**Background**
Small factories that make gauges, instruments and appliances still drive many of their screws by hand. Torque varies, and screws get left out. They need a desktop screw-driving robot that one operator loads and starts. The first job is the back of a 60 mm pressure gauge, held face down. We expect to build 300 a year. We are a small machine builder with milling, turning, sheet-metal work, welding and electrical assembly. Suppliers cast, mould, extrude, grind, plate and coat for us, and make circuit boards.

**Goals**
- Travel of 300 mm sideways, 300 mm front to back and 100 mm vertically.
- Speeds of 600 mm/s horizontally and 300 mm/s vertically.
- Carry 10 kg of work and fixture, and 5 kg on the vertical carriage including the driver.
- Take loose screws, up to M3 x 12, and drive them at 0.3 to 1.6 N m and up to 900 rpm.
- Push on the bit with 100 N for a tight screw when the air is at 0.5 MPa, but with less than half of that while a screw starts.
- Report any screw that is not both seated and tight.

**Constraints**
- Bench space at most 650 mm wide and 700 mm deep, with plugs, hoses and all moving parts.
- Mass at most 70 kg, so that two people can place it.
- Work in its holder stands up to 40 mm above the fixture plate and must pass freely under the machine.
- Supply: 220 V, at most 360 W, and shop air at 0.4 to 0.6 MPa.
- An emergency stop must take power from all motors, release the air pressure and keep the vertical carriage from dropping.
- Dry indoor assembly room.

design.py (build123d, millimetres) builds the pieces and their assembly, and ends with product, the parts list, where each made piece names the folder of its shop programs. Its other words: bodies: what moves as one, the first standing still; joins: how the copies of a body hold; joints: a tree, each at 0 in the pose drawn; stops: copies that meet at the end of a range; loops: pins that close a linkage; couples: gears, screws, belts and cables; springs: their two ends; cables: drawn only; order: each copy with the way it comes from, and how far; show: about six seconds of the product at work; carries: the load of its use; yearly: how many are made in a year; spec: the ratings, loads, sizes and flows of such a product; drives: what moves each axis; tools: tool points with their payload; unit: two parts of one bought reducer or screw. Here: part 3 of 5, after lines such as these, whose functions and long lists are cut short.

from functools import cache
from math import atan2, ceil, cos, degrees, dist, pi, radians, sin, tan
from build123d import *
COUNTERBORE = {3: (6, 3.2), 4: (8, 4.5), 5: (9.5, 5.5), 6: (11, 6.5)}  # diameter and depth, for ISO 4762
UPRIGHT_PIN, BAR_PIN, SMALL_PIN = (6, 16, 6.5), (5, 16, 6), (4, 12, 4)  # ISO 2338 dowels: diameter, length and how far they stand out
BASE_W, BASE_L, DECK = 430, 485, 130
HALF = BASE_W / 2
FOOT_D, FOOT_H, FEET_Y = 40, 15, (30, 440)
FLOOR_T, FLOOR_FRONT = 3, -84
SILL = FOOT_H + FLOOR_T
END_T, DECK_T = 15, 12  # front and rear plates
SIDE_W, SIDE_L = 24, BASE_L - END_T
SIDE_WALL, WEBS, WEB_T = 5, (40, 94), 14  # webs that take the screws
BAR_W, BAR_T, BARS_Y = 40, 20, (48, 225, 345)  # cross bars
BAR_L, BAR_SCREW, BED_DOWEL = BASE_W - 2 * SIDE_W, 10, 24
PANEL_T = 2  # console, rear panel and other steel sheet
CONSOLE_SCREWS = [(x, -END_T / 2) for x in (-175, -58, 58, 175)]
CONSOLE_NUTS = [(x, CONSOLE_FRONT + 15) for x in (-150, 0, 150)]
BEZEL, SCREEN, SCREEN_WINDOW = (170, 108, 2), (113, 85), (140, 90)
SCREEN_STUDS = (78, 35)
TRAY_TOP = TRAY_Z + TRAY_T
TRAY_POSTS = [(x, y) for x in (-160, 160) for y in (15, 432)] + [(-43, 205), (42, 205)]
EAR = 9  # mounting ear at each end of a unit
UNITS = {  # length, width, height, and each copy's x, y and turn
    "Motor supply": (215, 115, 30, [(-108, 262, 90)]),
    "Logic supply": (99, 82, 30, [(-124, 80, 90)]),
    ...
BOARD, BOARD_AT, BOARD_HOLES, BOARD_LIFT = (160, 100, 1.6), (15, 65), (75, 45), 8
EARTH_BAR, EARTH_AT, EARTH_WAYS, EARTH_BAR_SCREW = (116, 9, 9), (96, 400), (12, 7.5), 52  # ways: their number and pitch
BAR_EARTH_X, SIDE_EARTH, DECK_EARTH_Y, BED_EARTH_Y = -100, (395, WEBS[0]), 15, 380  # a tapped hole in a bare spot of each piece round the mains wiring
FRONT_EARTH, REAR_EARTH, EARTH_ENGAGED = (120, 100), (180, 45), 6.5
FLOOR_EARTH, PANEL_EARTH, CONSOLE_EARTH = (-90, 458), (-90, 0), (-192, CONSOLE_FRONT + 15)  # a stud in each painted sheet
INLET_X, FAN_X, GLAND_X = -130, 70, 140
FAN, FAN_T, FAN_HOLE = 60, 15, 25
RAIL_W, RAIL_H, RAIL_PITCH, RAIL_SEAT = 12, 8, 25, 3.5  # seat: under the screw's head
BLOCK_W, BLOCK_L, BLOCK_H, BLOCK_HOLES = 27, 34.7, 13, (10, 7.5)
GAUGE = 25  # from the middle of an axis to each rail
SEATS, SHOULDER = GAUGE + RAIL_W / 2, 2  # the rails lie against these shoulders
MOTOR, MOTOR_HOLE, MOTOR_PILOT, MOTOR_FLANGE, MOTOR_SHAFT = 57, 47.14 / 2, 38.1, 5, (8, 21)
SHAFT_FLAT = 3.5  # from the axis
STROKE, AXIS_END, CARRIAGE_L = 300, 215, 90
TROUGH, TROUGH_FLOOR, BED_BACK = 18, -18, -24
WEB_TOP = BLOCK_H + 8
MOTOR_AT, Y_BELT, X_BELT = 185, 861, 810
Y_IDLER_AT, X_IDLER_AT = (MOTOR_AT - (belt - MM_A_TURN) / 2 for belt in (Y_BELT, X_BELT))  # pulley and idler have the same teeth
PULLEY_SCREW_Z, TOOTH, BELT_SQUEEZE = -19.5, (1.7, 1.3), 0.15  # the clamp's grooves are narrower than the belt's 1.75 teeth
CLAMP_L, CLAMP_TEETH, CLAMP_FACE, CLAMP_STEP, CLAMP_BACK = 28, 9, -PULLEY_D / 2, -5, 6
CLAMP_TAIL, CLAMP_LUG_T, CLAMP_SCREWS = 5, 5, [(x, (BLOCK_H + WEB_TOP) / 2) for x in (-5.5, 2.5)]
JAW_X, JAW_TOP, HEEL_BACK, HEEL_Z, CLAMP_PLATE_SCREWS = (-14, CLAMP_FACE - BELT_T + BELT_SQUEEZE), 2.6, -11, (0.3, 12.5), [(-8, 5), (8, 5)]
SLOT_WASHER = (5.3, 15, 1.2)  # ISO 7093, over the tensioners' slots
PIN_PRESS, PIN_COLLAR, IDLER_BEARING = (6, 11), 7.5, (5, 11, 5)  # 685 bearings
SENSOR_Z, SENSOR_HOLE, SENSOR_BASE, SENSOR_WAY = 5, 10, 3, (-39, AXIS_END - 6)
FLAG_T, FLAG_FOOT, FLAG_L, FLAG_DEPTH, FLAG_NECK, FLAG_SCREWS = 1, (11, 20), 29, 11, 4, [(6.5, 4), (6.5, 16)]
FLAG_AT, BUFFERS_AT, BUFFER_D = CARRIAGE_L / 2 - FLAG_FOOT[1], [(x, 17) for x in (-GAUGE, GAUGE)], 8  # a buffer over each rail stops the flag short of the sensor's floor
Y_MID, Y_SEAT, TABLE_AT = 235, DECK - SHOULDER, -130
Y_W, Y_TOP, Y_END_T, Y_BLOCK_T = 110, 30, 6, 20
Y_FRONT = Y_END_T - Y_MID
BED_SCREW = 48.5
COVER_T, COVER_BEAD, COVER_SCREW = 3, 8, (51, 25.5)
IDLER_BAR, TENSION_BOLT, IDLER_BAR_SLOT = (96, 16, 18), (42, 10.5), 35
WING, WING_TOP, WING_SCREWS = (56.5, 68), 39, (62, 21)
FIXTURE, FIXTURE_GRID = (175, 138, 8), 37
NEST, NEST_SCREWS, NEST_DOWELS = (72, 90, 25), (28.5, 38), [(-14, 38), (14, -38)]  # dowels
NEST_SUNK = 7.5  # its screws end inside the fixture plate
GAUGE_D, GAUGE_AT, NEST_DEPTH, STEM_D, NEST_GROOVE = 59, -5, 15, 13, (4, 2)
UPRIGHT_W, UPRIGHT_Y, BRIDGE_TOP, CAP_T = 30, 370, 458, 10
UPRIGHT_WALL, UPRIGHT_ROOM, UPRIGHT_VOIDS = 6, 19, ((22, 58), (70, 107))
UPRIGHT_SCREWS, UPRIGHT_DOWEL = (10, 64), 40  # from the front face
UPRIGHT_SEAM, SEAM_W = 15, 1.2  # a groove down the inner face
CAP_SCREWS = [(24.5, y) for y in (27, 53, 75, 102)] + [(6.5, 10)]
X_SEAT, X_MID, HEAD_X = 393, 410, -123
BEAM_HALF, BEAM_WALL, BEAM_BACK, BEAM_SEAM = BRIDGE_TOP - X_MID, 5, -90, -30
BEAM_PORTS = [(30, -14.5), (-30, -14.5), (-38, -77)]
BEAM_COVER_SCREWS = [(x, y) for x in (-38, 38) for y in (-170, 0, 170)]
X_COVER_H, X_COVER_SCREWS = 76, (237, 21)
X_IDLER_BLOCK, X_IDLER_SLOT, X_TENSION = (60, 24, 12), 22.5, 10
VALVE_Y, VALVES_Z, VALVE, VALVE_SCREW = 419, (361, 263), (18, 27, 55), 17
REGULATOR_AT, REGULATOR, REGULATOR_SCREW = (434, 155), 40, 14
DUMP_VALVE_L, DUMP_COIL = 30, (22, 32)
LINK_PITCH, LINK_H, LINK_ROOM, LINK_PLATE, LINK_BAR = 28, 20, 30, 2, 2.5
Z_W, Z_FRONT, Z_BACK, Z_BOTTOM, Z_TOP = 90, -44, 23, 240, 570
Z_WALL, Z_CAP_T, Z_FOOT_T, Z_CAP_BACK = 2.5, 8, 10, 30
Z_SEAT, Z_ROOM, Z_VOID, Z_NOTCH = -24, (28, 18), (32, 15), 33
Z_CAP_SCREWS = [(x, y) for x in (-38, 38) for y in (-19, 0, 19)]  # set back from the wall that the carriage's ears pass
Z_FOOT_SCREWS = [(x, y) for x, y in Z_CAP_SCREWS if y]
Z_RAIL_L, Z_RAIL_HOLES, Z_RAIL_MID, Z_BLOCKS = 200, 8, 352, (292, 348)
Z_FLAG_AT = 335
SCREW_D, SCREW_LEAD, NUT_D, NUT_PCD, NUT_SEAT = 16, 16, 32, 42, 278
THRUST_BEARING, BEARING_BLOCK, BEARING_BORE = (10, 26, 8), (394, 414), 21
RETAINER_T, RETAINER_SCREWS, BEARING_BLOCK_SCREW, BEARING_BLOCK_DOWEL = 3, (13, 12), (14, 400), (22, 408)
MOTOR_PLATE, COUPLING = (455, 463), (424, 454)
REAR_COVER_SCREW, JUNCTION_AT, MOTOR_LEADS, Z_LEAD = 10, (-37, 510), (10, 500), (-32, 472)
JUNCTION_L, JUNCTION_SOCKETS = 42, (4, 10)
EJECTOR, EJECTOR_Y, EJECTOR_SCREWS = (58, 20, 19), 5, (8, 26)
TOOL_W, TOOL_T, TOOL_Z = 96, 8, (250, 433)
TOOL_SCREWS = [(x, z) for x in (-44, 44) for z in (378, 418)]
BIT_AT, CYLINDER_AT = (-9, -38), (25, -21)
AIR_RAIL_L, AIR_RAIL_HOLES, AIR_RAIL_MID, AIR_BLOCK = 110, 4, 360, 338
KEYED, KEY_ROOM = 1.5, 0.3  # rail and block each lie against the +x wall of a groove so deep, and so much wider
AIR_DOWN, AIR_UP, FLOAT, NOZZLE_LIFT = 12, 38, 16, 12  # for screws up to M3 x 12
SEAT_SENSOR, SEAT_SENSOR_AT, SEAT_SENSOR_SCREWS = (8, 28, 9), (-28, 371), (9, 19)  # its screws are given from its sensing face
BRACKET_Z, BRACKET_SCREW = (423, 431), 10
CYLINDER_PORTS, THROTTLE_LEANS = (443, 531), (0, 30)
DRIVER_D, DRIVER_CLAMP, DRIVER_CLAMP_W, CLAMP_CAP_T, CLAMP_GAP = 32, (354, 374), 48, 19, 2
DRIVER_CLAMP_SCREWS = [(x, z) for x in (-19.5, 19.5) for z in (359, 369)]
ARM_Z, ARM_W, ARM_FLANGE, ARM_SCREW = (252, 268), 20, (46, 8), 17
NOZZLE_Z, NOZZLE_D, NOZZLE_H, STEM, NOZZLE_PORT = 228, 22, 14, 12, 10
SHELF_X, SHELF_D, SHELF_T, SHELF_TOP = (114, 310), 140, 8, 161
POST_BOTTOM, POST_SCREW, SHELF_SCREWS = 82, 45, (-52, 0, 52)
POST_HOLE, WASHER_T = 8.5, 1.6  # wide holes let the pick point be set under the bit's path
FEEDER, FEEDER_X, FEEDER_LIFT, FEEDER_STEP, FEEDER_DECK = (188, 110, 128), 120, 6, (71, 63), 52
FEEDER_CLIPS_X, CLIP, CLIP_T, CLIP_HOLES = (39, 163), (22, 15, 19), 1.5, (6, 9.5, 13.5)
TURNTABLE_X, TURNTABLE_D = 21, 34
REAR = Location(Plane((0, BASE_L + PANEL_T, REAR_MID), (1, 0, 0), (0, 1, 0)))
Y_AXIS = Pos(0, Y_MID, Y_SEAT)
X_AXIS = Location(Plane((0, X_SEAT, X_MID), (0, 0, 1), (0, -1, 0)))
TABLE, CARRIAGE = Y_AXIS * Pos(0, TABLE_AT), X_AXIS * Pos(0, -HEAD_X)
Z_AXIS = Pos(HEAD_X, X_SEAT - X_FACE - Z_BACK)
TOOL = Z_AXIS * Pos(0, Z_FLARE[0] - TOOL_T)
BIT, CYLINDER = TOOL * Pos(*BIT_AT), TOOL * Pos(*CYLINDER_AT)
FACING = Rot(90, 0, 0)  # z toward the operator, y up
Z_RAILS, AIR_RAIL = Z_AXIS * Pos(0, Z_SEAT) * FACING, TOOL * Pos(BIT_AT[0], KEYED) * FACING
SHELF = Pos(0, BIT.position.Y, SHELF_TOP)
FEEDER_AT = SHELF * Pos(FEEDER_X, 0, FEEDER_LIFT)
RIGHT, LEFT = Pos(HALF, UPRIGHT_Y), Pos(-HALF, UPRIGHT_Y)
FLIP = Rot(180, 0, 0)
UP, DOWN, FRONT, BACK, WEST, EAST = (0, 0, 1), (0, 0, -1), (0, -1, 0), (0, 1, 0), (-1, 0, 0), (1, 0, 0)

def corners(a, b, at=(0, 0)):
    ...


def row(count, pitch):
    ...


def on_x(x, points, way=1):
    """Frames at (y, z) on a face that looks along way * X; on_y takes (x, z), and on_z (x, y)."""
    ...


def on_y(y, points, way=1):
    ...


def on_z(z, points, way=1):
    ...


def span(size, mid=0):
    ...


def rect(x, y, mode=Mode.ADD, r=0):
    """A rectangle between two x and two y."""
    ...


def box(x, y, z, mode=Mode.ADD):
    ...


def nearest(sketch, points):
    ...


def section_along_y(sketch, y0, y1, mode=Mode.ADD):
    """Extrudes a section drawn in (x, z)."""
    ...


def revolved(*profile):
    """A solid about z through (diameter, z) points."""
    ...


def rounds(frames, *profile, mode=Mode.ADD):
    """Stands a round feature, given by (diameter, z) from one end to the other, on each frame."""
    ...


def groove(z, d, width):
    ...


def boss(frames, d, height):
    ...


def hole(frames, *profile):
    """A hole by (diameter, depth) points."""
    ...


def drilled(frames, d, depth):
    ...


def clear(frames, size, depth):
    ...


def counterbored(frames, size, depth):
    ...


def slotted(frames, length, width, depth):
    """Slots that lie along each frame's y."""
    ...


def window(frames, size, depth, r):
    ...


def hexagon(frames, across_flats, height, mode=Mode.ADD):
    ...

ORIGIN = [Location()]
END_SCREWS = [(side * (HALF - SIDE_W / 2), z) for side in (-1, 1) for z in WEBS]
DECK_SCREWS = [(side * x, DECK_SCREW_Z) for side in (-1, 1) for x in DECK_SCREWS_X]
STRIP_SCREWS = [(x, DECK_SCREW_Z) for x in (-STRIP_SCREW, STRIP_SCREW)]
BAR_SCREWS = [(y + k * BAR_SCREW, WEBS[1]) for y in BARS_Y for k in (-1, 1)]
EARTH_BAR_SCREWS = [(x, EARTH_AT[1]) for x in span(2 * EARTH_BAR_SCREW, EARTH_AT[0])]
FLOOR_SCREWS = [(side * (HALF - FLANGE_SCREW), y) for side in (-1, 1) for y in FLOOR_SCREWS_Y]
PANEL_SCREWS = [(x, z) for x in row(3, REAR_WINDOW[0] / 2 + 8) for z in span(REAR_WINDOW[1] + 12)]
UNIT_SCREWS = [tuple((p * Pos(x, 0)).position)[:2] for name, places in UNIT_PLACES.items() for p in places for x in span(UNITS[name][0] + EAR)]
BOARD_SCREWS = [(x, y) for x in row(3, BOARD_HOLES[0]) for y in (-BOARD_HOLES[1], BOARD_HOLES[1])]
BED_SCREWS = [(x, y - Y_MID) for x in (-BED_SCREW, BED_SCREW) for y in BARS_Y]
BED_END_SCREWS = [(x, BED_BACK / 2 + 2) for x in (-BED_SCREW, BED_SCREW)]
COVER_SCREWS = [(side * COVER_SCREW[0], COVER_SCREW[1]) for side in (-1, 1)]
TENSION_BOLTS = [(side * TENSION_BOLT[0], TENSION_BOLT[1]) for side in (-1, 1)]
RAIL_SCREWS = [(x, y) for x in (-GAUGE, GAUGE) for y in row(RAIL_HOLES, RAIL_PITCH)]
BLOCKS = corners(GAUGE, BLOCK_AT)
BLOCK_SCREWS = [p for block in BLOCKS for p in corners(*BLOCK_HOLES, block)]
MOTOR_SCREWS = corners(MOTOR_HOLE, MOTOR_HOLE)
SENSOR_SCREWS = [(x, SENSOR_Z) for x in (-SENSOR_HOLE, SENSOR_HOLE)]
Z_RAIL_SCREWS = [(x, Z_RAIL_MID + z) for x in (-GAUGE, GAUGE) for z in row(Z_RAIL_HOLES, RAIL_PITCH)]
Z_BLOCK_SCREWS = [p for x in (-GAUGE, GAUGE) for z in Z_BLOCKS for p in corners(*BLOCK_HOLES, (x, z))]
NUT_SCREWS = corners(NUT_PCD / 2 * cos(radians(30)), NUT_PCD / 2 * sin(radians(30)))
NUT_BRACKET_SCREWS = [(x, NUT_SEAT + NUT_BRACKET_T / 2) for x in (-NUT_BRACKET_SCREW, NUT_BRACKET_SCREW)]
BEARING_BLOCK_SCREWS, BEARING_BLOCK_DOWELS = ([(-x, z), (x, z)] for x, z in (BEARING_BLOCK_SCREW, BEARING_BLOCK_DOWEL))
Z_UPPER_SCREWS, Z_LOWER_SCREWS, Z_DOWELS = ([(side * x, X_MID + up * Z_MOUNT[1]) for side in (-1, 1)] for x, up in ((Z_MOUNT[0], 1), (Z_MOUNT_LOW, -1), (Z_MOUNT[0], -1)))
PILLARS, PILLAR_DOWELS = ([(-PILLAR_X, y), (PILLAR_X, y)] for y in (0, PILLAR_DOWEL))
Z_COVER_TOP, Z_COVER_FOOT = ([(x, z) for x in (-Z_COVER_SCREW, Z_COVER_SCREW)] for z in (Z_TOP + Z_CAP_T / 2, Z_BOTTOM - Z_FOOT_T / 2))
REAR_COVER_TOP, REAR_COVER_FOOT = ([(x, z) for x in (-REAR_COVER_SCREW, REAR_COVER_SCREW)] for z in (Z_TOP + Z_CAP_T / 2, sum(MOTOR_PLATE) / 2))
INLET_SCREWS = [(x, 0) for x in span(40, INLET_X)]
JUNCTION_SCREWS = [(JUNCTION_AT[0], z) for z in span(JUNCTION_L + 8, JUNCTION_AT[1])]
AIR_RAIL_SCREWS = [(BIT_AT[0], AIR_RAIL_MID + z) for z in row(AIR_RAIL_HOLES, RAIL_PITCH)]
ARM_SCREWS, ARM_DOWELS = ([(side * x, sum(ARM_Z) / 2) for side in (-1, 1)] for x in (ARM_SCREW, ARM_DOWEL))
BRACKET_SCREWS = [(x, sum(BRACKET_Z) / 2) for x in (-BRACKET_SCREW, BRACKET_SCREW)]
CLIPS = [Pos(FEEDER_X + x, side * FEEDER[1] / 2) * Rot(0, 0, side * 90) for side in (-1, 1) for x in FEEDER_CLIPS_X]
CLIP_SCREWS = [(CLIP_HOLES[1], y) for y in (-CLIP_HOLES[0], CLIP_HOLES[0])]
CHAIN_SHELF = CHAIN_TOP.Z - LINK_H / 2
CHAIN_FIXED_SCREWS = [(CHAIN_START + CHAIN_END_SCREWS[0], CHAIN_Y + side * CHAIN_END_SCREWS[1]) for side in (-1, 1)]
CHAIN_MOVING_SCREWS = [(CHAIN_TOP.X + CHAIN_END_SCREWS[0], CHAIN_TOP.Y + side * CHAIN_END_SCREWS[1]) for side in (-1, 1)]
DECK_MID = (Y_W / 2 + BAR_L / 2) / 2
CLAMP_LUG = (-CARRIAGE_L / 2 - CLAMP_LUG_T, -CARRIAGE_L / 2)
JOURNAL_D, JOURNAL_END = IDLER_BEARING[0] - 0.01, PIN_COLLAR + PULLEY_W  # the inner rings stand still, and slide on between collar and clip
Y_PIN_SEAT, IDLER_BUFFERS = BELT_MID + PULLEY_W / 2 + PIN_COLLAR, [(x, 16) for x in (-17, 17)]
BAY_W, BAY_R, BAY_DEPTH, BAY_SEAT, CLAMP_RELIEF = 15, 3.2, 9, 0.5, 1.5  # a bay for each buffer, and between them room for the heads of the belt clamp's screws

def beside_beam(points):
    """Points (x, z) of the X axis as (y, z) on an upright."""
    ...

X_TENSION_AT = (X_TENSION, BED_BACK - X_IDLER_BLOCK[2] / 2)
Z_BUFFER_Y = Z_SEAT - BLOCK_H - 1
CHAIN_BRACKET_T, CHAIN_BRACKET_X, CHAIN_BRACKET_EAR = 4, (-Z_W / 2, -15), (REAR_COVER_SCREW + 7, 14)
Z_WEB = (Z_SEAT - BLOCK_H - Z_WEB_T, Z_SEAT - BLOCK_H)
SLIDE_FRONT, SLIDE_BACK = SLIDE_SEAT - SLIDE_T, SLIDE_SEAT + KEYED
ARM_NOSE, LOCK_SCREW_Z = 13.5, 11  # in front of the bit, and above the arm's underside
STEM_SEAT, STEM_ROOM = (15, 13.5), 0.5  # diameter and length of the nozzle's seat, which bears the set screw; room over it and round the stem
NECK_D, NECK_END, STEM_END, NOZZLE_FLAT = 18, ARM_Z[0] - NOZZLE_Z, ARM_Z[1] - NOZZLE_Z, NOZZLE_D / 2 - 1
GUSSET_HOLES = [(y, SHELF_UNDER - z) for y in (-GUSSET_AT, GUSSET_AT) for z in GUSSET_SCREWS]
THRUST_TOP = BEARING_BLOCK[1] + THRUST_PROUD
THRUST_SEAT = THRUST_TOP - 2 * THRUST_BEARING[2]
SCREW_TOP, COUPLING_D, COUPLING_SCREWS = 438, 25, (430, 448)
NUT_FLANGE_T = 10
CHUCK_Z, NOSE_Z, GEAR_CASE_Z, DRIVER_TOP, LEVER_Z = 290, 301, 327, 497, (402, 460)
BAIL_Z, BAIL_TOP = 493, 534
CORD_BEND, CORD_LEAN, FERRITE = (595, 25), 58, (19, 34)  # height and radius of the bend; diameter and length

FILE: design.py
CORD_END = Pos(CORD_BEND[1], 0, CORD_BEND[0]) * Rot(0, CORD_LEAN, 0) * Pos(-CORD_BEND[1], 0, 0)


def make_driver_cord():
    """The stiff sleeve above the plug, as far as the cord's ferrite."""
    with BuildPart() as part:
        rounds(ORIGIN, (12, DRIVER_TOP + 7), (12.5, CORD_BEND[0] - 18), (9, CORD_BEND[0] - 10), (9, CORD_BEND[0]))
        with BuildSketch(Plane.XY.offset(CORD_BEND[0])):
            Circle(4.5)
        revolve(axis=Axis((CORD_BEND[1], 0, CORD_BEND[0]), (0, 1, 0)), revolution_arc=CORD_LEAN)
        rounds([CORD_END], (9, 0), (9, 5), (FERRITE[0] - 2, 5), (FERRITE[0], 6), (FERRITE[0], 4 + FERRITE[1]), (FERRITE[0] - 2, 5 + FERRITE[1]))
    return part.part


def make_driver_bail():
    half = [(7.1, 0, BAIL_Z), (17, 0, BAIL_Z), (9, 10, BAIL_TOP)]
    with BuildPart() as part:
        with BuildLine() as wire:
            FilletPolyline(*half, *[(-x, y, z) for x, y, z in reversed(half)], radius=2)
        with BuildSketch(Plane(half[0], z_dir=(1, 0, 0))):
            Circle(0.9)
        sweep(path=wire.line)
    return part.part


# ================================================================ Pneumatics

CYLINDER_NOSE, CYLINDER_TOP = 16, 559
ROD_THREAD, ROD_NECK = 16, 22  # AM and WF of ISO 6432
ROD_TIP = BRACKET_Z[1] - ROD_NECK - ROD_THREAD - AIR_UP
PORT_FACE = 9.5


def make_cylinder():
    """ISO 6432, 16 bore and 50 stroke, with two reed switches behind the barrel."""
    shoulder = BRACKET_Z[1]
    low, high = CYLINDER_PORTS[0] + 8, CYLINDER_PORTS[1] - 8
    with BuildPart() as part:
        rounds(ORIGIN, (16, shoulder - CYLINDER_NOSE), (16, shoulder), (20, shoulder), (20, low), (17, low), (17, high), (20, high), (20, high + 18), (16, high + 18), (16, CYLINDER_TOP - 1), (14, CYLINDER_TOP))
        for side in (-1, 1):
            box(span(20), (side * 6, side * 10), (high + 20, CYLINDER_TOP), Mode.SUBTRACT)
        drilled(on_y(6, [(0, CYLINDER_TOP - 8)]), 6, 12)
        box(span(20), (-12, -PORT_FACE), (shoulder, CYLINDER_TOP), Mode.SUBTRACT)
        for z in (low + 14, high - 14):
            box(span(7), (7, 15), span(22, z))
        hole([Pos(0, 0, shoulder - CYLINDER_NOSE) * FLIP], (6.06, 0), (6.06, 35), (16, 35), (16, 35 + AIR_DOWN + AIR_UP + 16))
        drilled(on_y(-PORT_FACE, [(0, z) for z in CYLINDER_PORTS], -1), 5, 5)
    return part.part


def make_piston_rod():
    piston = BRACKET_Z[1] - CYLINDER_NOSE + 35 + AIR_DOWN
    with BuildPart() as part:
        rounds(ORIGIN, (5, ROD_TIP), (6, ROD_TIP + 0.5), (6, piston), (15.94, piston), (15.94, piston + 16))
    return part.part


ELBOW_AXIS, ELBOW_REACH, COLLAR_L = 10, 12, 4


def elbow_body():
    rounds(ORIGIN, (4.2, -4), (5, -3.5), (5, 0), (7, 0), (7, ELBOW_AXIS - 5), (10, ELBOW_AXIS - 5), (10, ELBOW_AXIS + 4), (8, ELBOW_AXIS + 5))
    hexagon(ORIGIN, 8, 3.5)
    boss(on_x(0, [(0, ELBOW_AXIS)]), 9.4, ELBOW_REACH)


def elbow_passage():
    drilled([Pos(0, 0, -4) * FLIP], 2.4, ELBOW_AXIS + 5)
    hole(on_x(ELBOW_REACH, [(0, ELBOW_AXIS)]), (6, 0), (6, 2), (7.4, 2), (7.4, 3.5), (4.2, 3.5), (4.2, ELBOW_REACH + 2))


@cache
def make_elbow():
    """Push-in elbow with an M5 stud along -z and a 4 mm tube along x."""
    with BuildPart() as part:
        elbow_body()
        elbow_passage()
    return part.part


@cache
def make_throttle():
    with BuildPart() as part:
        elbow_body()
        rounds([Pos(0, 0, ELBOW_AXIS + 5)], (7, 0), (7, 2), (3, 2), (3, 5), (7, 5), (7, 9), (6, 9.5))
        elbow_passage()
    return part.part


@cache
def make_collar():
    return revolved((4.2, -3.5), (7.4, -3.5), (7.4, -2), (6, -2), (6, 0), (8, 0), (8, 1.5), (11, 1.5), (11, COLLAR_L), (4.2, COLLAR_L))


FITTING_L = 13


@cache
def make_fitting():
    with BuildPart() as part:
        rounds(ORIGIN, (4.2, -4), (5, -3.5), (5, 0), (9.5, 0), (9.5, FITTING_L - 4), (8, FITTING_L - 4), (8, FITTING_L - 2.5), (11, FITTING_L - 2.5), (11, FITTING_L))
        hexagon(ORIGIN, 10, 4)
        hole([Pos(0, 0, FITTING_L)], (4.2, 0), (4.2, FITTING_L - 2), (2.4, FITTING_L - 2), (2.4, FITTING_L + 4))
    return part.part


@cache
def make_silencer():
    with BuildPart() as part:
        rounds(ORIGIN, (4.2, -4), (5, -3.5), (5, 0), (9.5, 0), (9.5, 4), (6.5, 13))
        hexagon(ORIGIN, 10, 4)
    return part.part


def make_port_plug():
    with BuildPart() as part:
        rounds(ORIGIN, (4.2, -4), (5, -3.5), (5, 0))
        hexagon(ORIGIN, 8, 3)
    return part.part


G_EIGHTH = (9.73, 0.907)  # G1/8, ISO 228


def make_air_inlet():  # push-in fitting for the shop's 8 mm hose
    with BuildPart() as part:
        rounds(ORIGIN, (8.6, -6), (G_EIGHTH[0], -5.4), (G_EIGHTH[0], 0), (13.5, 0), (13.5, 17), (11, 17), (11, 19), (14, 19), (14, 21))
        hexagon(ORIGIN, 14, 6)
        hole([Pos(0, 0, 21)], (8.2, 0), (8.2, 18), (6, 18), (6, 27))
    return part.part


EJECTOR_INLET = 14
EJECTOR_PORTS = on_x(EJECTOR[0] + EJECTOR_INLET, [(0, 11)]) + on_y(-EJECTOR[1] / 2, [(EJECTOR[0] - 10, 11)], -1) + on_x(0, [(0, 11)], -1)  # supply, vacuum, exhaust


def make_ejector():
    length, depth, height = EJECTOR
    with BuildPart() as part:
        box((0, length), span(depth), (0, height))
        hexagon(on_x(length, [(0, 11)]), 15, EJECTOR_INLET - 4)
        boss(on_x(length, [(0, 11)]), 13, EJECTOR_INLET)
        box((2, 28), (depth / 2, depth / 2 + 9), (0, 12))  # vacuum switch
        hole(EJECTOR_PORTS, (5, 0), (5, 5), (2.4, 5), (2.4, 10))
        counterbored(on_z(height, [(x, 0) for x in EJECTOR_SCREWS]), 3, height)
    return part.part


VALVE_FRONT = on_y(-VALVE[1] / 2, [(VALVE[0] / 2, z) for z in (0, -15, 15)], -1)  # supply and two exhausts
VALVE_BACK = on_y(VALVE[1] / 2, [(VALVE[0] / 2, z) for z in (8, -8)])


@cache
def make_valve():
    with BuildPart() as part:
        box((0, VALVE[0]), span(VALVE[1]), span(VALVE[2]))
        drilled(VALVE_FRONT + VALVE_BACK, 5, 5)
        clear(on_x(VALVE[0], [(0, -VALVE_SCREW), (0, VALVE_SCREW)]), 3, VALVE[0])
    return part.part


@cache
def make_valve_coil():
    with BuildPart() as part:
        box((0, VALVE[0]), (-VALVE[1] / 2 - 6, VALVE[1] / 2), (VALVE[2] / 2, VALVE[2] / 2 + 36))
        fillet(part.edges().filter_by(Axis.Z), 2)
        box((0, VALVE[0]), span(SEAM_W, -VALVE[1] / 2 - 6), span(SEAM_W, VALVE[2] / 2 + 22), Mode.SUBTRACT)  # seam under the plug
        boss([Pos(VALVE[0] / 2, 0, VALVE[2] / 2 + 36)], 13, 6)
    return part.part


DUMP_VALVE_Y = -(REGULATOR + DUMP_VALVE_L) / 2
DUMP_OUTLETS = on_y(DUMP_VALVE_Y - DUMP_VALVE_L / 2, [(REGULATOR / 2, z) for z in (-8, 8)], -1)
DUMP_EXHAUST = on_z(-REGULATOR / 2, [(REGULATOR / 2, DUMP_VALVE_Y)], -1)
REGULATOR_INLET = on_y(REGULATOR / 2, [(REGULATOR / 2, 0)])


def make_regulator():  # its wall bracket is drawn in one with its body
    """Filter-regulator with its knob above, its bowl below and its gauge outward."""
    with BuildPart() as part:
        box((0, REGULATOR), span(REGULATOR), span(REGULATOR))
        rounds([Pos(REGULATOR / 2, 0, 0)], (8, -78), (8, -70), (24, -68), (32, -60), (32, 24), (26, 26), (29, 28), (27, 52))
        rounds(on_x(REGULATOR, [(0, 0)]), (9, 0), (9, 6), (20, 6), (20, 20), (18, 21))
        drilled(REGULATOR_INLET, G_EIGHTH[0], 8)
        clear(on_x(REGULATOR, [(0, -REGULATOR_SCREW), (0, REGULATOR_SCREW)]), 4, REGULATOR)
    return part.part


def make_dump_valve():  # clamped to the regulator's outlet; without current it shuts the supply and vents all that follows
    with BuildPart() as part:
        box((0, REGULATOR), span(DUMP_VALVE_L, DUMP_VALVE_Y), span(REGULATOR))
        drilled(DUMP_OUTLETS + DUMP_EXHAUST, 5, 5)
    return part.part


def make_dump_coil():
    with BuildPart() as part:
        with BuildSketch(Plane.XY.offset(REGULATOR / 2)):
            rect(span(DUMP_COIL[0], REGULATOR / 2), span(DUMP_COIL[0], DUMP_VALVE_Y), r=2)
        extrude(amount=DUMP_COIL[1])
    return part.part


# ================================================================ Console and electrics


def make_screen_bezel():
    with BuildPart() as part:
        with BuildSketch():
            RectangleRounded(*BEZEL[:2], 4)
            Rectangle(*SCREEN, mode=Mode.SUBTRACT)
        extrude(amount=BEZEL[2])
        boss(on_z(0, corners(*SCREEN_STUDS), -1), 3, 7)
    return part.part


def make_screen():
    with BuildPart() as part:
        box(span(SCREEN[0]), span(SCREEN[1]), (0, BEZEL[2] - 0.5))
        box(span(SCREEN_WINDOW[0] - 2), span(SCREEN_WINDOW[1] - 2), (-10, 0))
        box(span(110), (-42, 18), (-26, 0))  # its electronics
    return part.part


BUTTON_RING = 7


@cache
def make_button_body():
    with BuildPart() as part:
        rounds(ORIGIN, (20, -38), (20, -14), (22, -14), (22, 0), (29, 0), (29, BUTTON_RING - 2), (27, BUTTON_RING))
        drilled([Pos(0, 0, BUTTON_RING)], 24, 4)
        for x in (-5, 5):
            box(span(0.8, x), span(5), (-45, -38))  # terminals
    return part.part


def make_stop_cap():
    with BuildPart() as part:
        rounds([Pos(0, 0, BUTTON_RING)], (24, -4), (24, 6), (40, 7), (40, 14), (36, 17), (30, 18), (29, 19.2), (12, 20))
    return part.part


def make_start_cap():
    with BuildPart() as part:
        rounds([Pos(0, 0, BUTTON_RING)], (24, -4), (24, 0), (22, 0.8))
    return part.part


def make_feed_button():
    with BuildPart() as part:
        box(span(18), span(18), (0, 6))
        rounds(ORIGIN, (14, -24), (14, -12), (16, -12), (16, 0))
    return part.part


def make_feed_cap():
    with BuildPart() as part:
        box(span(14.5), span(14.5), (6, 9))
        fillet(part.edges().group_by(Axis.Z)[-1], 0.8)
    return part.part


def terminal_ends(name):
    return (-1, 1) if name == "Stop relay" else (-1,)

def terminals(name):
    length, width, _, _ = UNITS[name]
    return [(end * (length / 2 - 6), y) for end in terminal_ends(name) for y in row(int(width / 10) - 1, 9.5)]


@cache
def make_unit(name):  # a case of the catalogue's size, with its brackets drawn as two ears and its terminals as a row across its end
    length, width, height, _ = UNITS[name]
    with BuildPart() as part:
        box(span(length), span(width), (0, height))
        box(span(length + 2 * EAR), span(16), (0, PANEL_T))
        for end in terminal_ends(name):
            box(span(12, end * (length / 2 - 6)), span(width), (height - 12, height), Mode.SUBTRACT)
            box(span(10, end * (length / 2 - 6)), span(width - 8), (0, height - 3))
        drilled(on_z(height - 3, terminals(name)), 5, 2)
        for x in row(int(length / 14) - 1, 10):
            box(span(3, x + 6), span(width - 16), (height - 1, height), Mode.SUBTRACT)
        clear(on_z(PANEL_T, [(x, 0) for x in span(length + EAR)]), 4, PANEL_T)
    return part.part


def make_earth_bar():  # a hole and a clamping screw for each wire
    length, width, height = EARTH_BAR
    with BuildPart() as part:
        box(span(length), span(width), (0, height))
        boss(on_z(height, [(x, 0) for x in row(*EARTH_WAYS)]), 6, 3)
        drilled(on_y(width / 2, [(x, height / 2) for x in row(*EARTH_WAYS)]), 3.5, width - 2)
        clear(on_z(height, [(x, 0) for x in span(2 * EARTH_BAR_SCREW)]), 4, height)
    return part.part


def make_inlet():
    with BuildPart() as part:
        with BuildSketch():
            RectangleRounded(48, 56, 4)
        extrude(amount=3)
        window([Pos(0, 0, 3)], (24, 19), 3, 2)
        with BuildSketch():
            RectangleRounded(27.4, 47.4, 2)
        extrude(amount=-26)
        box(span(22), span(15, -13), (-14, 3), Mode.SUBTRACT)
        box(span(19), span(11, 18), (3, 6))  # switch
        clear(on_z(3, [(-20, 0), (20, 0)]), 3, 3)
    return part.part


def make_fan():
    with BuildPart() as part:
        with BuildSketch():
            RectangleRounded(FAN, FAN, 4)
            Circle(FAN / 2 - 2, mode=Mode.SUBTRACT)
            Circle(12)
            with PolarLocations(19.5, 7):
                Rectangle(19, 3, rotation=20)
        extrude(amount=-FAN_T)
        drilled(on_z(0, corners(FAN_HOLE, FAN_HOLE)), 4, FAN_T)
    return part.part


def make_junction_box():  # gathers the head's sensor leads
    with BuildPart() as part:
        box(span(15), span(JUNCTION_L + 16), (0, PANEL_T))
        box(span(15), span(JUNCTION_L), (0, 12))
        boss(on_z(12, [(0, y) for y in row(*JUNCTION_SOCKETS)]), 8, 4)
        clear(on_z(PANEL_T, [(0, y) for y in span(JUNCTION_L + 8)]), 3, PANEL_T)
    return part.part


LUG_T, LOCK_WASHER = 1, (4.3, 8, 0.5)


@cache
def make_earth_lug():
    with BuildPart() as part:
        with BuildSketch():
            Circle(4.5)
            rect((0, 14), span(5))
            Circle(2.15, mode=Mode.SUBTRACT)
        extrude(amount=LUG_T)
    return part.part


# ================================================================ Feeder: from the middle of its front lower edge

FEEDER_WALL = 2
FEEDER_INSIDE = FEEDER[1] - 2 * FEEDER_WALL
LID_X, FEEDER_SWITCH = (87, 142), (160, -38)
LID_TAB, DECK_TAB = (105, 127), (36, 52)  # they hook into the side plates' upper edges
FEEDER_TRIMMER, FEEDER_KNOB = (82, -5), (-46, 34)


def feeder_outline():
    (length, _, height), (step, low) = FEEDER, FEEDER_STEP
    with BuildSketch() as outline:
        Polygon((0, 0), (length, 0), (length, height), (step, height), (step, low), (0, low), align=None)
        fillet(nearest(outline, [(step, height)]), 9)
        fillet(nearest(outline, [(length, height)]), 5)
    return outline.sketch


FEEDER_SCREWS = [(83, 121), (167, 121), (77, 70), (47, 55), (6, 25), (182, 21)]
FEEDER_CLIP_SCREWS = [(x, CLIP_HOLES[2] - FEEDER_LIFT) for x in FEEDER_CLIPS_X]


@cache
def make_feeder_side():
    with BuildPart() as part:
        with BuildSketch():
            add(feeder_outline())
            with Locations(*[(x, z) for x in (112, 124, 136, 154, 164, 174) for z in range(24, 90, 12)]):
                SlotOverall(8, 1.6, mode=Mode.SUBTRACT)
            rect(LID_TAB, span(2 * FEEDER_WALL, FEEDER[2]), Mode.SUBTRACT)
            rect(DECK_TAB, span(2 * FEEDER_WALL, FEEDER_STEP[1]), Mode.SUBTRACT)
            with Locations((8, 51)):
                SlotOverall(10, 4, rotation=90, mode=Mode.SUBTRACT)
            with Locations((88, 54)):
                Circle(2.5, mode=Mode.SUBTRACT)  # gate lock
        extrude(amount=FEEDER_WALL / 2, both=True)
        drilled(on_z(FEEDER_WALL / 2, FEEDER_SCREWS + FEEDER_CLIP_SCREWS), 3, FEEDER_WALL)
    return part.part


def make_feeder_case():
    (length, _, height), (step, low) = FEEDER, FEEDER_STEP
    with BuildSketch() as shell:
        add(feeder_outline())
        rect((FEEDER_WALL, step), (low - FEEDER_WALL, low), Mode.SUBTRACT)
        rect((FEEDER_WALL, step + FEEDER_WALL), (FEEDER_WALL, FEEDER_DECK - FEEDER_WALL), Mode.SUBTRACT)
        rect((step + FEEDER_WALL, length - FEEDER_WALL), (FEEDER_WALL, height - FEEDER_WALL), Mode.SUBTRACT, 8)
        rect((step, step + 12), (FEEDER_WALL, FEEDER_DECK - FEEDER_WALL), Mode.SUBTRACT)
    with BuildPart() as part:
        section_along_y(shell.sketch, *span(FEEDER_INSIDE))
        box(DECK_TAB, span(FEEDER[1]), (low - FEEDER_WALL, low))
        box((FEEDER_WALL, step), span(FEEDER_INSIDE - 2 * FEEDER_WALL), (FEEDER_DECK, low), Mode.SUBTRACT)
        box(LID_X, span(FEEDER_INSIDE), (height - FEEDER_WALL, height), Mode.SUBTRACT)
        box((0, FEEDER_WALL), span(40), (FEEDER_DECK, low), Mode.SUBTRACT)
        box((step, step + FEEDER_WALL), span(22), (FEEDER_DECK, FEEDER_DECK + 22), Mode.SUBTRACT)
        drilled([Pos(*FEEDER_TRIMMER, height)], 3, 2 * FEEDER_WALL)
        rounds(on_x(length, [FEEDER_KNOB]), (10, 0), (9, 4), (7, 5))
        for x in LID_X:  # walls of the hopper
            box(span(6, x), span(FEEDER_INSIDE), (FEEDER_DECK + 24, height - FEEDER_WALL))
        box((LID_X[1] - 3, LID_X[1] + 3), span(FEEDER_INSIDE), (0, FEEDER_DECK + 24))
        rounds(on_x(LID_X[1] - 3, [(0, 56)], -1), (96, 0), (96, 22))  # scoop drum
        hole(on_x(LID_X[1] - 25, [(0, 56)], -1), (88, 0), (88, 19))
        boss(on_x(LID_X[1] + 3, [(0, 56)]), 36, 36)  # its gear motor
        drilled([Pos(TURNTABLE_X, 0, FEEDER_DECK)], 6.06, FEEDER_WALL)
        boss([Pos(x, y, 0) * FLIP for x, y in corners(length / 2 - 18, 38, (length / 2, 0))], 14, FEEDER_LIFT)
    return part.part


def make_feeder_lid():
    with BuildPart() as part:
        box(LID_X, span(FEEDER_INSIDE), (FEEDER[2] - FEEDER_WALL, FEEDER[2]))
        box(LID_TAB, span(FEEDER[1]), (FEEDER[2] - FEEDER_WALL, FEEDER[2]))
        drilled([Pos(sum(LID_X) / 2, -36, FEEDER[2])], 13, FEEDER_WALL)
    return part.part


def make_feeder_switch():
    with BuildPart() as part:
        box(span(15), span(21), (0, 2))
        box(span(10), span(15), (2, 4))
    return part.part


@cache
def make_feeder_screw():
    with BuildPart() as part:
        rounds(ORIGIN, (3, -FEEDER_WALL), (3, 0), (5.6, 0), (5, 0.8), (3, 1.2))
        for turn in (0, 90):
            with Locations(Pos(0, 0, 1.2) * Rot(0, 0, turn)):
                Box(3, 0.7, 2, mode=Mode.SUBTRACT)
    return part.part


def make_feeder_counter():
    with BuildPart() as part:
        box((-3, 0), span(44), span(24))
        box((-3, -2.5), span(26, 6), span(14), Mode.SUBTRACT)
    return part.part


def make_feeder_track():
    """The plate round the turntable, the vibrating rail, and the holding plate above it."""
    step = FEEDER_STEP[0]
    with BuildPart() as part:
        box((FEEDER_WALL + 1, 42), span(56), (0, 4))
        drilled([Pos(TURNTABLE_X, 0, 4)], TURNTABLE_D + 0.6, 4)
        box((40, step + 10), span(8), (0, 4))
        box((40, step + 10), span(3.2), (1, 4), Mode.SUBTRACT)
        box((44, step - 1), (-18, -4), (0, 12))
        box((42, step - 1), (-5, 5), (8, 12))
        box((50, 58), (-25, -18), (0, 8))
        slotted(on_z(12, [(x, -11) for x in (47, 61)]), 11, 3, 2)
        heads = on_z(12, [(54, -13), (66, -8)]) + on_z(8, [(54, -21.5)]) + on_z(4, [(x, y) for x in (21, 36) for y in (-22, 22)])
        rounds(heads, (5.5, 0), (5.5, 1.2), (4, 2))
        hexagon([head * Pos(0, 0, 2) for head in heads], 2, -1.2, Mode.SUBTRACT)
    return part.part


def make_turntable():
    with BuildPart() as part:
        rounds(ORIGIN, (14, -FEEDER_WALL - 2), (14, -FEEDER_WALL - 0.05), (6, -FEEDER_WALL - 0.05), (6, 0.05), (TURNTABLE_D, 0.05), (TURNTABLE_D, 4), (8, 4), (7, 5.5))
        with PolarLocations(TURNTABLE_D / 2 - 1.5, 4), Locations((0, 0, 2)):
            Box(4, 3.2, 4.2, mode=Mode.SUBTRACT)  # a notch for each screw
    return part.part


@cache
def make_feeder_eye():
    with BuildPart() as part:
        box(span(10), span(7), (0, 7))
        fillet(part.edges().filter_by(Axis.Z), 1)
    return part.part


# ================================================================ The work: a pressure gauge

GAUGE_H, STEM_Z = 27, 10


def make_gauge_case():
    with BuildPart() as part:
        Cylinder(GAUGE_D / 2, GAUGE_H, align=(Align.CENTER, Align.CENTER, Align.MIN))
        fillet(part.edges().sort_by(Axis.Z)[-1], 4)
        box(span(20), (-GAUGE_D / 2 - 1, 0), (2, STEM_Z + 9))
        window([Pos(0, -9, GAUGE_H)], (22, 20), 1.2, 6)
        drilled(on_z(GAUGE_H, [(-4.5, -13), (4.5, -13)]), 3, 8)
    return part.part


def make_gauge_stem():
    with BuildPart() as part:
        rounds(ORIGIN, (STEM_D, 0), (STEM_D, 16), (STEM_D - 2, 17), (5, 17), (5, 19))
        for z in range(4, 16, 2):
            groove(z, STEM_D - 1.2, 0.7)
        drilled([Pos(0, 0, 19)], 2.5, 10)
    return part.part


# ================================================================ Where things sit


def under(datum, frames):
    return [datum * frame for frame in frames]


def sunk(frames, size):
    return [frame * Pos(0, 0, -COUNTERBORE[size][1]) for frame in frames]


def both_sides(frames):
    """Frames on the right of the machine, and their mirror images on the left."""
    flipped = [(Vector(f.position), Plane(f).z_dir) for f in frames]
    return frames + [Location(Plane((-p.X, p.Y, p.Z), z_dir=(-n.X, n.Y, n.Z))) for p, n in flipped]


BAR_Z = Y_SEAT + BED_BACK - BAR_T / 2
BOARD_PLACE = Pos(*BOARD_AT, TRAY_TOP + BOARD_LIFT)
MOTOR_PLACE = Pos(0, MOTOR_AT, BED_BACK)
Z_MOTOR = Z_AXIS * Pos(0, 0, MOTOR_PLATE[1]) * FLIP
Y_PIN, X_PIN = Y_AXIS * Pos(0, Y_IDLER_AT, Y_PIN_SEAT) * FLIP, X_AXIS * Pos(0, X_IDLER_AT, BED_BACK)
IDLER_BEARINGS = [pin * Pos(0, 0, z) for pin in (Y_PIN, X_PIN) for z in (PIN_COLLAR, JOURNAL_END - IDLER_BEARING[2])]
THRUST_BEARINGS = [Z_AXIS * Pos(0, 0, THRUST_SEAT + k * THRUST_BEARING[2]) for k in range(2)]
FOOT_BEARING = Z_AXIS * Pos(0, 0, Z_BOTTOM - 7)
FLAGS = [TABLE * Pos(0, FLAG_AT, BLOCK_H), CARRIAGE * Pos(0, FLAG_AT, BLOCK_H), Z_RAILS * Pos(0, Z_FLAG_AT, BLOCK_H)]
SENSORS = [axis * Pos(0, end, SENSOR_Z) * FACING for axis, end in ((Y_AXIS, AXIS_END), (X_AXIS, AXIS_END), (Z_RAILS, MOTOR_PLATE[0]))]
LONG_BUFFERS = (under(Y_AXIS, on_y(AXIS_END, BUFFERS_AT, -1) + on_y(Y_IDLER_AT + BAY_SEAT, IDLER_BUFFERS)) + under(X_AXIS, on_y(AXIS_END, BUFFERS_AT, -1) + on_y(-AXIS_END, BUFFERS_AT))
                + under(Z_AXIS, on_z(BEARING_BLOCK[0], PILLARS[1:], -1)))
SHORT_BUFFERS = under(Z_AXIS, on_z(Z_BOTTOM, [(0, Z_BUFFER_Y)]))
GUIDE_BLOCKS = [datum * Pos(*at) for datum in (TABLE, CARRIAGE) for at in BLOCKS] + [Z_RAILS * Pos(x, z) for x in (-GAUGE, GAUGE) for z in Z_BLOCKS] + [AIR_RAIL * Pos(0, AIR_BLOCK)]
FIXTURE_AT = TABLE * Pos(0, 0, WING_TOP)
NEST_AT = FIXTURE_AT * Pos(0, 0, FIXTURE[2])
WORK = NEST_AT * Pos(0, GAUGE_AT, NEST[2] - NEST_DEPTH)
NOZZLE_AT = BIT * Pos(0, 0, NOZZLE_Z)
EJECTOR_AT = Z_AXIS * Pos(0, EJECTOR_Y, Z_TOP + Z_CAP_T)
VALVES = [Pos(HALF + UPRIGHT_W, VALVE_Y, z) for z in VALVES_Z]
REGULATOR_PLACE = Pos(HALF + UPRIGHT_W, *REGULATOR_AT)
THROTTLES = [CYLINDER * port * Rot(0, 0, lean) for port, lean in zip(on_y(-PORT_FACE, [(0, z) for z in CYLINDER_PORTS], -1), THROTTLE_LEANS)]
ELBOWS = under(NOZZLE_AT, on_x(-NOZZLE_FLAT, [(0, NOZZLE_PORT)], -1)) + [EJECTOR_AT * EJECTOR_PORTS[0]]
COLLARS = [elbow * on_x(ELBOW_REACH, [(0, ELBOW_AXIS)])[0] for elbow in ELBOWS + THROTTLES]
FITTINGS = [EJECTOR_AT * EJECTOR_PORTS[1], *under(VALVES[0], VALVE_FRONT[:1] + VALVE_BACK), *under(VALVES[1], VALVE_FRONT[:1] + VALVE_BACK[:1]), *under(REGULATOR_PLACE, DUMP_OUTLETS)]
PORT_PLUG, AIR_INLET = VALVES[1] * VALVE_BACK[1], REGULATOR_PLACE * REGULATOR_INLET[0]  # the plug makes the vacuum's valve a 3/2
EARTH_STUDS = [Pos(*FLOOR_EARTH, FOOT_H), REAR * Pos(*PANEL_EARTH) * FLIP, Pos(*CONSOLE_EARTH, SILL)]
STUD_LUGS = [stud * Pos(0, 0, sheet) for stud, sheet in zip(EARTH_STUDS, (FLOOR_T, PANEL_T, PANEL_T))]
SCREWED_LUGS = {  # z out of the piece, x along the lug's tab
    name: Location(Plane(at, tab, out)) for name, at, tab, out in (
        ("cross bar", (BAR_EARTH_X, BARS_Y[-1], BAR_Z - BAR_T / 2), BACK, DOWN),
        ("left side", (-BAR_L / 2, *SIDE_EARTH), BACK, EAST),
        ("right side", (BAR_L / 2, *SIDE_EARTH), BACK, WEST),
        ("y bed", (BED_SCREW, BED_EARTH_Y, Y_SEAT + BED_BACK), BACK, DOWN),
        ("front plate", (FRONT_EARTH[0], 0, FRONT_EARTH[1]), EAST, BACK),
        ("rear plate", (REAR_EARTH[0], SIDE_L, REAR_EARTH[1]), WEST, FRONT),
        ("deck 1", (-DECK_MID, DECK_EARTH_Y, DECK - DECK_T), BACK, DOWN),
        ("deck 2", (DECK_MID, DECK_EARTH_Y, DECK - DECK_T), BACK, DOWN),
    )
}
LUGS = STUD_LUGS + list(SCREWED_LUGS.values())
LOCK_WASHERS = [lug * Pos(0, 0, LUG_T) for lug in LUGS] + on_z(TRAY_TOP + EARTH_BAR[2], EARTH_BAR_SCREWS)
ON_LUG = Pos(0, 0, LUG_T + LOCK_WASHER[2])
SLOT_WASHERS = (under(Y_AXIS, on_z(SHOULDER + IDLER_BAR[2], [(x, Y_IDLER_AT) for x in span(2 * IDLER_BAR_SLOT)]))
                + under(X_PIN, on_z(-X_IDLER_BLOCK[2], [(x, 0) for x in span(2 * X_IDLER_SLOT)], -1)))
SEAT_SENSOR_PLACE = TOOL * Pos(SEAT_SENSOR_AT[0], 0, SEAT_SENSOR_AT[1]) * FACING
SHEET_NUTS = under(REAR, on_z(-PANEL_T, INLET_SCREWS, -1)) + under(Z_AXIS, on_y(Z_CAP_BACK, JUNCTION_SCREWS, -1))
POST_WASHERS = on_x(HALF + SHELF_T, [(SHELF.position.Y + y, WEBS[1]) for y in (-POST_SCREW, POST_SCREW)])
SILENCERS = [EJECTOR_AT * EJECTOR_PORTS[2], *[valve * port for valve in VALVES for port in VALVE_FRONT[1:]], *under(REGULATOR_PLACE, DUMP_EXHAUST)]
JUNCTION = Z_AXIS * Pos(JUNCTION_AT[0], Z_CAP_BACK + PANEL_T, JUNCTION_AT[1]) * Rot(-90, 0, 0)
FEEDER_SIDES = [FEEDER_AT * Pos(0, side * (FEEDER[1] - FEEDER_WALL) / 2) * FACING for side in (-1, 1)]
FEEDER_TRACK = FEEDER_AT * Pos(0, 0, FEEDER_DECK)
TURNTABLE = FEEDER_TRACK * Pos(TURNTABLE_X, 0)


def belt_axis_screws(name, axis, carriage, body):
    return {
        f"{name} rails": ("Cap", 3, 8, "frame", under(axis, on_z(RAIL_SEAT, RAIL_SCREWS))),
        f"{name} motor": ("Cap", 4, 12, "frame", under(axis * MOTOR_PLACE, on_z(-MOTOR_FLANGE, MOTOR_SCREWS, -1))),
        f"{name} pulley": ("Set", 3, 4, f"{name} rotor", under(axis, on_x(SHAFT_FLAT + 4, [(MOTOR_AT, PULLEY_SCREW_Z)]))),
        f"{name} blocks": ("Cap", 3, 8, body, sunk(under(carriage, on_z(WEB_TOP, BLOCK_SCREWS)), 3)),
        f"{name} clamp": ("Button", 4, 12, body, under(carriage, on_y(CLAMP_LUG[0], CLAMP_SCREWS, -1))),
        f"{name} clamp plate": ("Cap", 3, 16, body, under(carriage, on_x(CLAMP_BACK, CLAMP_PLATE_SCREWS))),
        f"{name} flag": ("Button", 3, 6, body, under(carriage * Pos(0, FLAG_AT), on_z(BLOCK_H - FLAG_T, FLAG_SCREWS, -1))),
        f"{name} sensor": ("Cap", 3, 8, "frame", under(axis, on_y(AXIS_END - SENSOR_BASE, SENSOR_SCREWS, -1))),
    }


# Set screws and all screws on moving links go in with medium threadlocker
SCREWS = {  # each set: head, thread, length, the body that it belongs to, and where the heads bear
    "cross bars": ("Cap", 6, 30, "frame", both_sides(sunk(on_x(HALF, BAR_SCREWS), 6))),
    "front plate": ("Cap", 6, 25, "frame", on_y(-END_T, END_SCREWS, -1)),
    "rear plate": ("Cap", 6, 20, "frame", sunk(on_y(BASE_L, END_SCREWS), 6)),
    "rear strip": ("Cap", 4, 20, "frame", sunk(on_y(BASE_L, DECK_SCREWS + STRIP_SCREWS), 4)),
    "console": ("Button", 4, 10, "frame", on_z(DECK, CONSOLE_SCREWS)),
    "console foot": ("Button", 4, 8, "frame", on_z(FOOT_H, CONSOLE_NUTS, -1)),
    "floor": ("Button", 5, 12, "frame", on_z(FOOT_H, FLOOR_SCREWS, -1)),
    "tray": ("Button", 4, 12, "frame", on_z(TRAY_TOP, TRAY_POSTS)),
    "units": ("Button", 4, 8, "frame", on_z(TRAY_TOP + PANEL_T, UNIT_SCREWS)),
    "earth bar": ("Cap", 4, 16, "frame", [washer * Pos(0, 0, LOCK_WASHER[2]) for washer in LOCK_WASHERS[len(LUGS):]]),
    **{f"{name} earth": ("Button", 4, 8, "frame", [lug * ON_LUG]) for name, lug in SCREWED_LUGS.items()},
    "board": ("Button", 3, 6, "frame", under(BOARD_PLACE, on_z(BOARD[2], BOARD_SCREWS))),
    "rear panel": ("Button", 4, 10, "frame", under(REAR, on_z(0, PANEL_SCREWS))),
    "fan": ("Button", 4, 10, "frame", under(REAR, on_z(0, corners(FAN_HOLE, FAN_HOLE, (FAN_X, 0))))),
    "inlet": ("Button", 3, 8, "frame", under(REAR, on_z(3, INLET_SCREWS))),
    **belt_axis_screws("y", Y_AXIS, TABLE, "table"),
    "y bed": ("Cap", 5, 30, "frame", sunk(under(Y_AXIS, on_z(SHOULDER, BED_SCREWS)), 5)),
    "y front end": ("Flat", 4, 16, "frame", under(Y_AXIS, on_y(Y_FRONT - Y_END_T, BED_END_SCREWS, -1))),
    "y rear end": ("Cap", 4, 25, "frame", sunk(under(Y_AXIS, on_y(AXIS_END + Y_BLOCK_T, BED_END_SCREWS)), 4)),
    "y cover front": ("Flat", 3, 12, "frame", under(Y_AXIS, on_y(Y_FRONT - Y_END_T, COVER_SCREWS, -1))),
    "y cover rear": ("Cap", 3, 25, "frame", sunk(under(Y_AXIS, on_y(AXIS_END + Y_BLOCK_T, COVER_SCREWS)), 3)),
    "y tension": ("Cap", 4, 25, "frame", under(Y_AXIS, on_y(Y_FRONT - Y_END_T, TENSION_BOLTS, -1))),
    "y idler": ("Cap", 5, 30, "frame", [washer * Pos(0, 0, SLOT_WASHER[2]) for washer in SLOT_WASHERS[:2]]),
    "fixture": ("Cap", 5, 12, "table", sunk(under(FIXTURE_AT, on_z(FIXTURE[2], corners(*WING_SCREWS))), 5)),
    "nest": ("Cap", 5, 25, "table", under(NEST_AT, on_z(NEST[2] - NEST_SUNK, corners(*NEST_SCREWS)))),
    "uprights": ("Cap", 6, 35, "frame", both_sides(sunk(under(RIGHT, on_x(UPRIGHT_W, [(y, z) for y in UPRIGHT_SCREWS for z in WEBS])), 6))),
    "beam": ("Cap", 6, 16, "frame", both_sides(under(RIGHT, on_x(UPRIGHT_WALL, beside_beam(BEAM_PORTS))))),
    "caps": ("Cap", 4, 12, "frame", both_sides(sunk(under(RIGHT, on_z(BRIDGE_TOP, CAP_SCREWS)), 4))),
    **belt_axis_screws("x", X_AXIS, CARRIAGE, "carriage"),
    "x idler": ("Cap", 5, 25, "frame", [washer * Pos(0, 0, SLOT_WASHER[2]) for washer in SLOT_WASHERS[2:]]),
    "x tension": ("Cap", 4, 30, "frame", under(RIGHT, on_x(UPRIGHT_WALL, beside_beam([X_TENSION_AT])))),
    "x cover": ("Flat", 3, 10, "frame", on_y(UPRIGHT_Y - COVER_T, corners(*X_COVER_SCREWS, (0, X_MID)), -1)),
    "beam back": ("Button", 3, 8, "frame", under(X_AXIS, on_z(BEAM_BACK - PANEL_T, BEAM_COVER_SCREWS, -1))),
    "chain fixed": ("Button", 4, 8, "frame", on_z(BRIDGE_TOP + LINK_BAR, CHAIN_FIXED_SCREWS)),
    "chain moving": ("Button", 4, 8, "carriage", under(Z_AXIS, on_z(CHAIN_SHELF + LINK_BAR, CHAIN_MOVING_SCREWS))),
    "z body top": ("Cap", 5, 16, "carriage", under(Z_AXIS, on_y(Z_VOID[1], Z_UPPER_SCREWS, -1))),
    "z body foot": ("Button", 5, 12, "carriage", under(Z_AXIS, on_y(Z_ROOM[1], Z_LOWER_SCREWS, -1))),
    "z rails": ("Cap", 3, 8, "carriage", under(Z_RAILS, on_z(RAIL_SEAT, Z_RAIL_SCREWS))),
    "bearing block": ("Cap", 4, 12, "carriage", under(Z_AXIS, on_y(Z_BACK, BEARING_BLOCK_SCREWS))),
    "retainer": ("Cap", 3, 8, "carriage", under(Z_AXIS, on_z(THRUST_TOP + RETAINER_T, corners(*RETAINER_SCREWS)))),
    "pillars": ("Cap", 4, 55, "carriage", sunk(under(Z_AXIS, on_z(MOTOR_PLATE[1], PILLARS)), 4)),
    "z motor": ("Cap", 4, 12, "carriage", under(Z_MOTOR, on_z(-MOTOR_FLANGE, MOTOR_SCREWS, -1))),
    "z sensor": ("Cap", 3, 8, "carriage", under(Z_RAILS, on_y(MOTOR_PLATE[0] - SENSOR_BASE, SENSOR_SCREWS, -1))),
    "coupling foot": ("Set", 4, 8, "z rotor", under(Z_AXIS, on_y(-SHAFT_FLAT - 8, [(0, COUPLING_SCREWS[0])], -1))),
    "coupling top": ("Set", 4, 8, "z rotor", under(Z_AXIS, on_y(-SHAFT_FLAT - 8, [(0, COUPLING_SCREWS[1])], -1))),
    "z cap": ("Cap", 4, 12, "carriage", sunk(under(Z_AXIS, on_z(Z_TOP + Z_CAP_T, Z_CAP_SCREWS)), 4)),
    "z foot": ("Cap", 4, 20, "carriage", under(Z_AXIS, on_z(Z_BOTTOM - Z_FOOT_T, Z_FOOT_SCREWS, -1))),
    "z cover": ("Button", 3, 10, "carriage", under(Z_AXIS, on_y(Z_FRONT - COVER_T, Z_COVER_TOP + Z_COVER_FOOT, -1))),
    "z back": ("Button", 3, 8, "carriage", under(Z_AXIS, on_y(Z_CAP_BACK + PANEL_T, REAR_COVER_FOOT))),
    "chain bracket": ("Button", 3, 12, "carriage", under(Z_AXIS, on_y(Z_CAP_BACK + PANEL_T + CHAIN_BRACKET_T, REAR_COVER_TOP))),
    "junction box": ("Button", 3, 6, "carriage", under(Z_AXIS, on_y(Z_CAP_BACK + 2 * PANEL_T, JUNCTION_SCREWS))),
    "ejector": ("Cap", 3, 20, "carriage", sunk(under(EJECTOR_AT, on_z(EJECTOR[2], [(x, 0) for x in EJECTOR_SCREWS])), 3)),
    "ball nut": ("Cap", 4, 20, "head", under(Z_AXIS, on_z(NUT_SEAT - NUT_FLANGE_T, NUT_SCREWS, -1))),
    "nut bracket": ("Flat", 4, 16, "head", under(Z_AXIS, on_y(Z_WEB[0], NUT_BRACKET_SCREWS, -1))),
    "z blocks": ("Cap", 3, 6, "head", sunk(under(Z_AXIS, on_y(Z_WEB[0], Z_BLOCK_SCREWS, -1)), 3)),
    "z flag": ("Button", 3, 6, "head", under(FLAGS[2], on_z(-FLAG_T, FLAG_SCREWS, -1))),
    "tool plate": ("Cap", 4, 16, "head", under(TOOL, on_y(0, TOOL_SCREWS, -1))),

    "air rail": ("Cap", 3, 8, "head", under(TOOL, on_y(KEYED - RAIL_SEAT, AIR_RAIL_SCREWS, -1))),
    "cylinder bracket": ("Flat", 4, 16, "head", under(CYLINDER, on_y(TOOL_T - CYLINDER_AT[1], BRACKET_SCREWS))),
    "nozzle arm": ("Cap", 4, 16, "head", under(BIT, on_y(-BIT_AT[1] - ARM_FLANGE[1], ARM_SCREWS, -1))),
    "nozzle lock": ("Set", 4, 12, "head", under(BIT, on_y(-STEM_SEAT[0] / 2 - 12, [(0, ARM_Z[0] + LOCK_SCREW_Z)], -1))),
    "seat sensor": ("Button", 3, 12, "head", sunk(under(SEAT_SENSOR_PLACE, on_z(SEAT_SENSOR[2], [(0, y) for y in SEAT_SENSOR_SCREWS])), 3)),
    "air block": ("Cap", 3, 6, "driver", sunk(under(BIT, on_y(SLIDE_FRONT, corners(*BLOCK_HOLES, (0, AIR_BLOCK)), -1)), 3)),
    "driver clamp": ("Cap", 4, 25, "driver", sunk(under(BIT, on_y(-CLAMP_CAP_T, DRIVER_CLAMP_SCREWS, -1)), 4)),
    "valves": ("Cap", 3, 25, "frame", [valve * frame for valve in VALVES for frame in on_x(VALVE[0], [(0, -VALVE_SCREW), (0, VALVE_SCREW)])]),
    "regulator": ("Cap", 4, 50, "frame", under(REGULATOR_PLACE, on_x(REGULATOR, [(0, -REGULATOR_SCREW), (0, REGULATOR_SCREW)]))),
    "shelf post": ("Cap", 6, 20, "frame", [washer * Pos(0, 0, WASHER_T) for washer in POST_WASHERS]),
    "gussets": ("Flat", 4, 16, "frame", under(Pos(0, SHELF.position.Y), on_x(HALF, GUSSET_HOLES, -1))),
    "shelf": ("Cap", 4, 16, "frame", under(SHELF, on_z(0, [(HALF + SHELF_T / 2, y) for y in SHELF_SCREWS]))),
    "clip feet": ("Cap", 3, 8, "frame", [SHELF * clip * frame for clip in CLIPS for frame in on_z(CLIP_T, CLIP_SCREWS)]),
    "clips": ("Button", 3, 6, "frame", [SHELF * clip * on_x(CLIP_T, [(0, CLIP_HOLES[2])])[0] for clip in CLIPS]),
}
DOWEL_NAMES = {UPRIGHT_PIN: "Upright dowel", BAR_PIN: "Bar dowel", SMALL_PIN: "Locating dowel"}
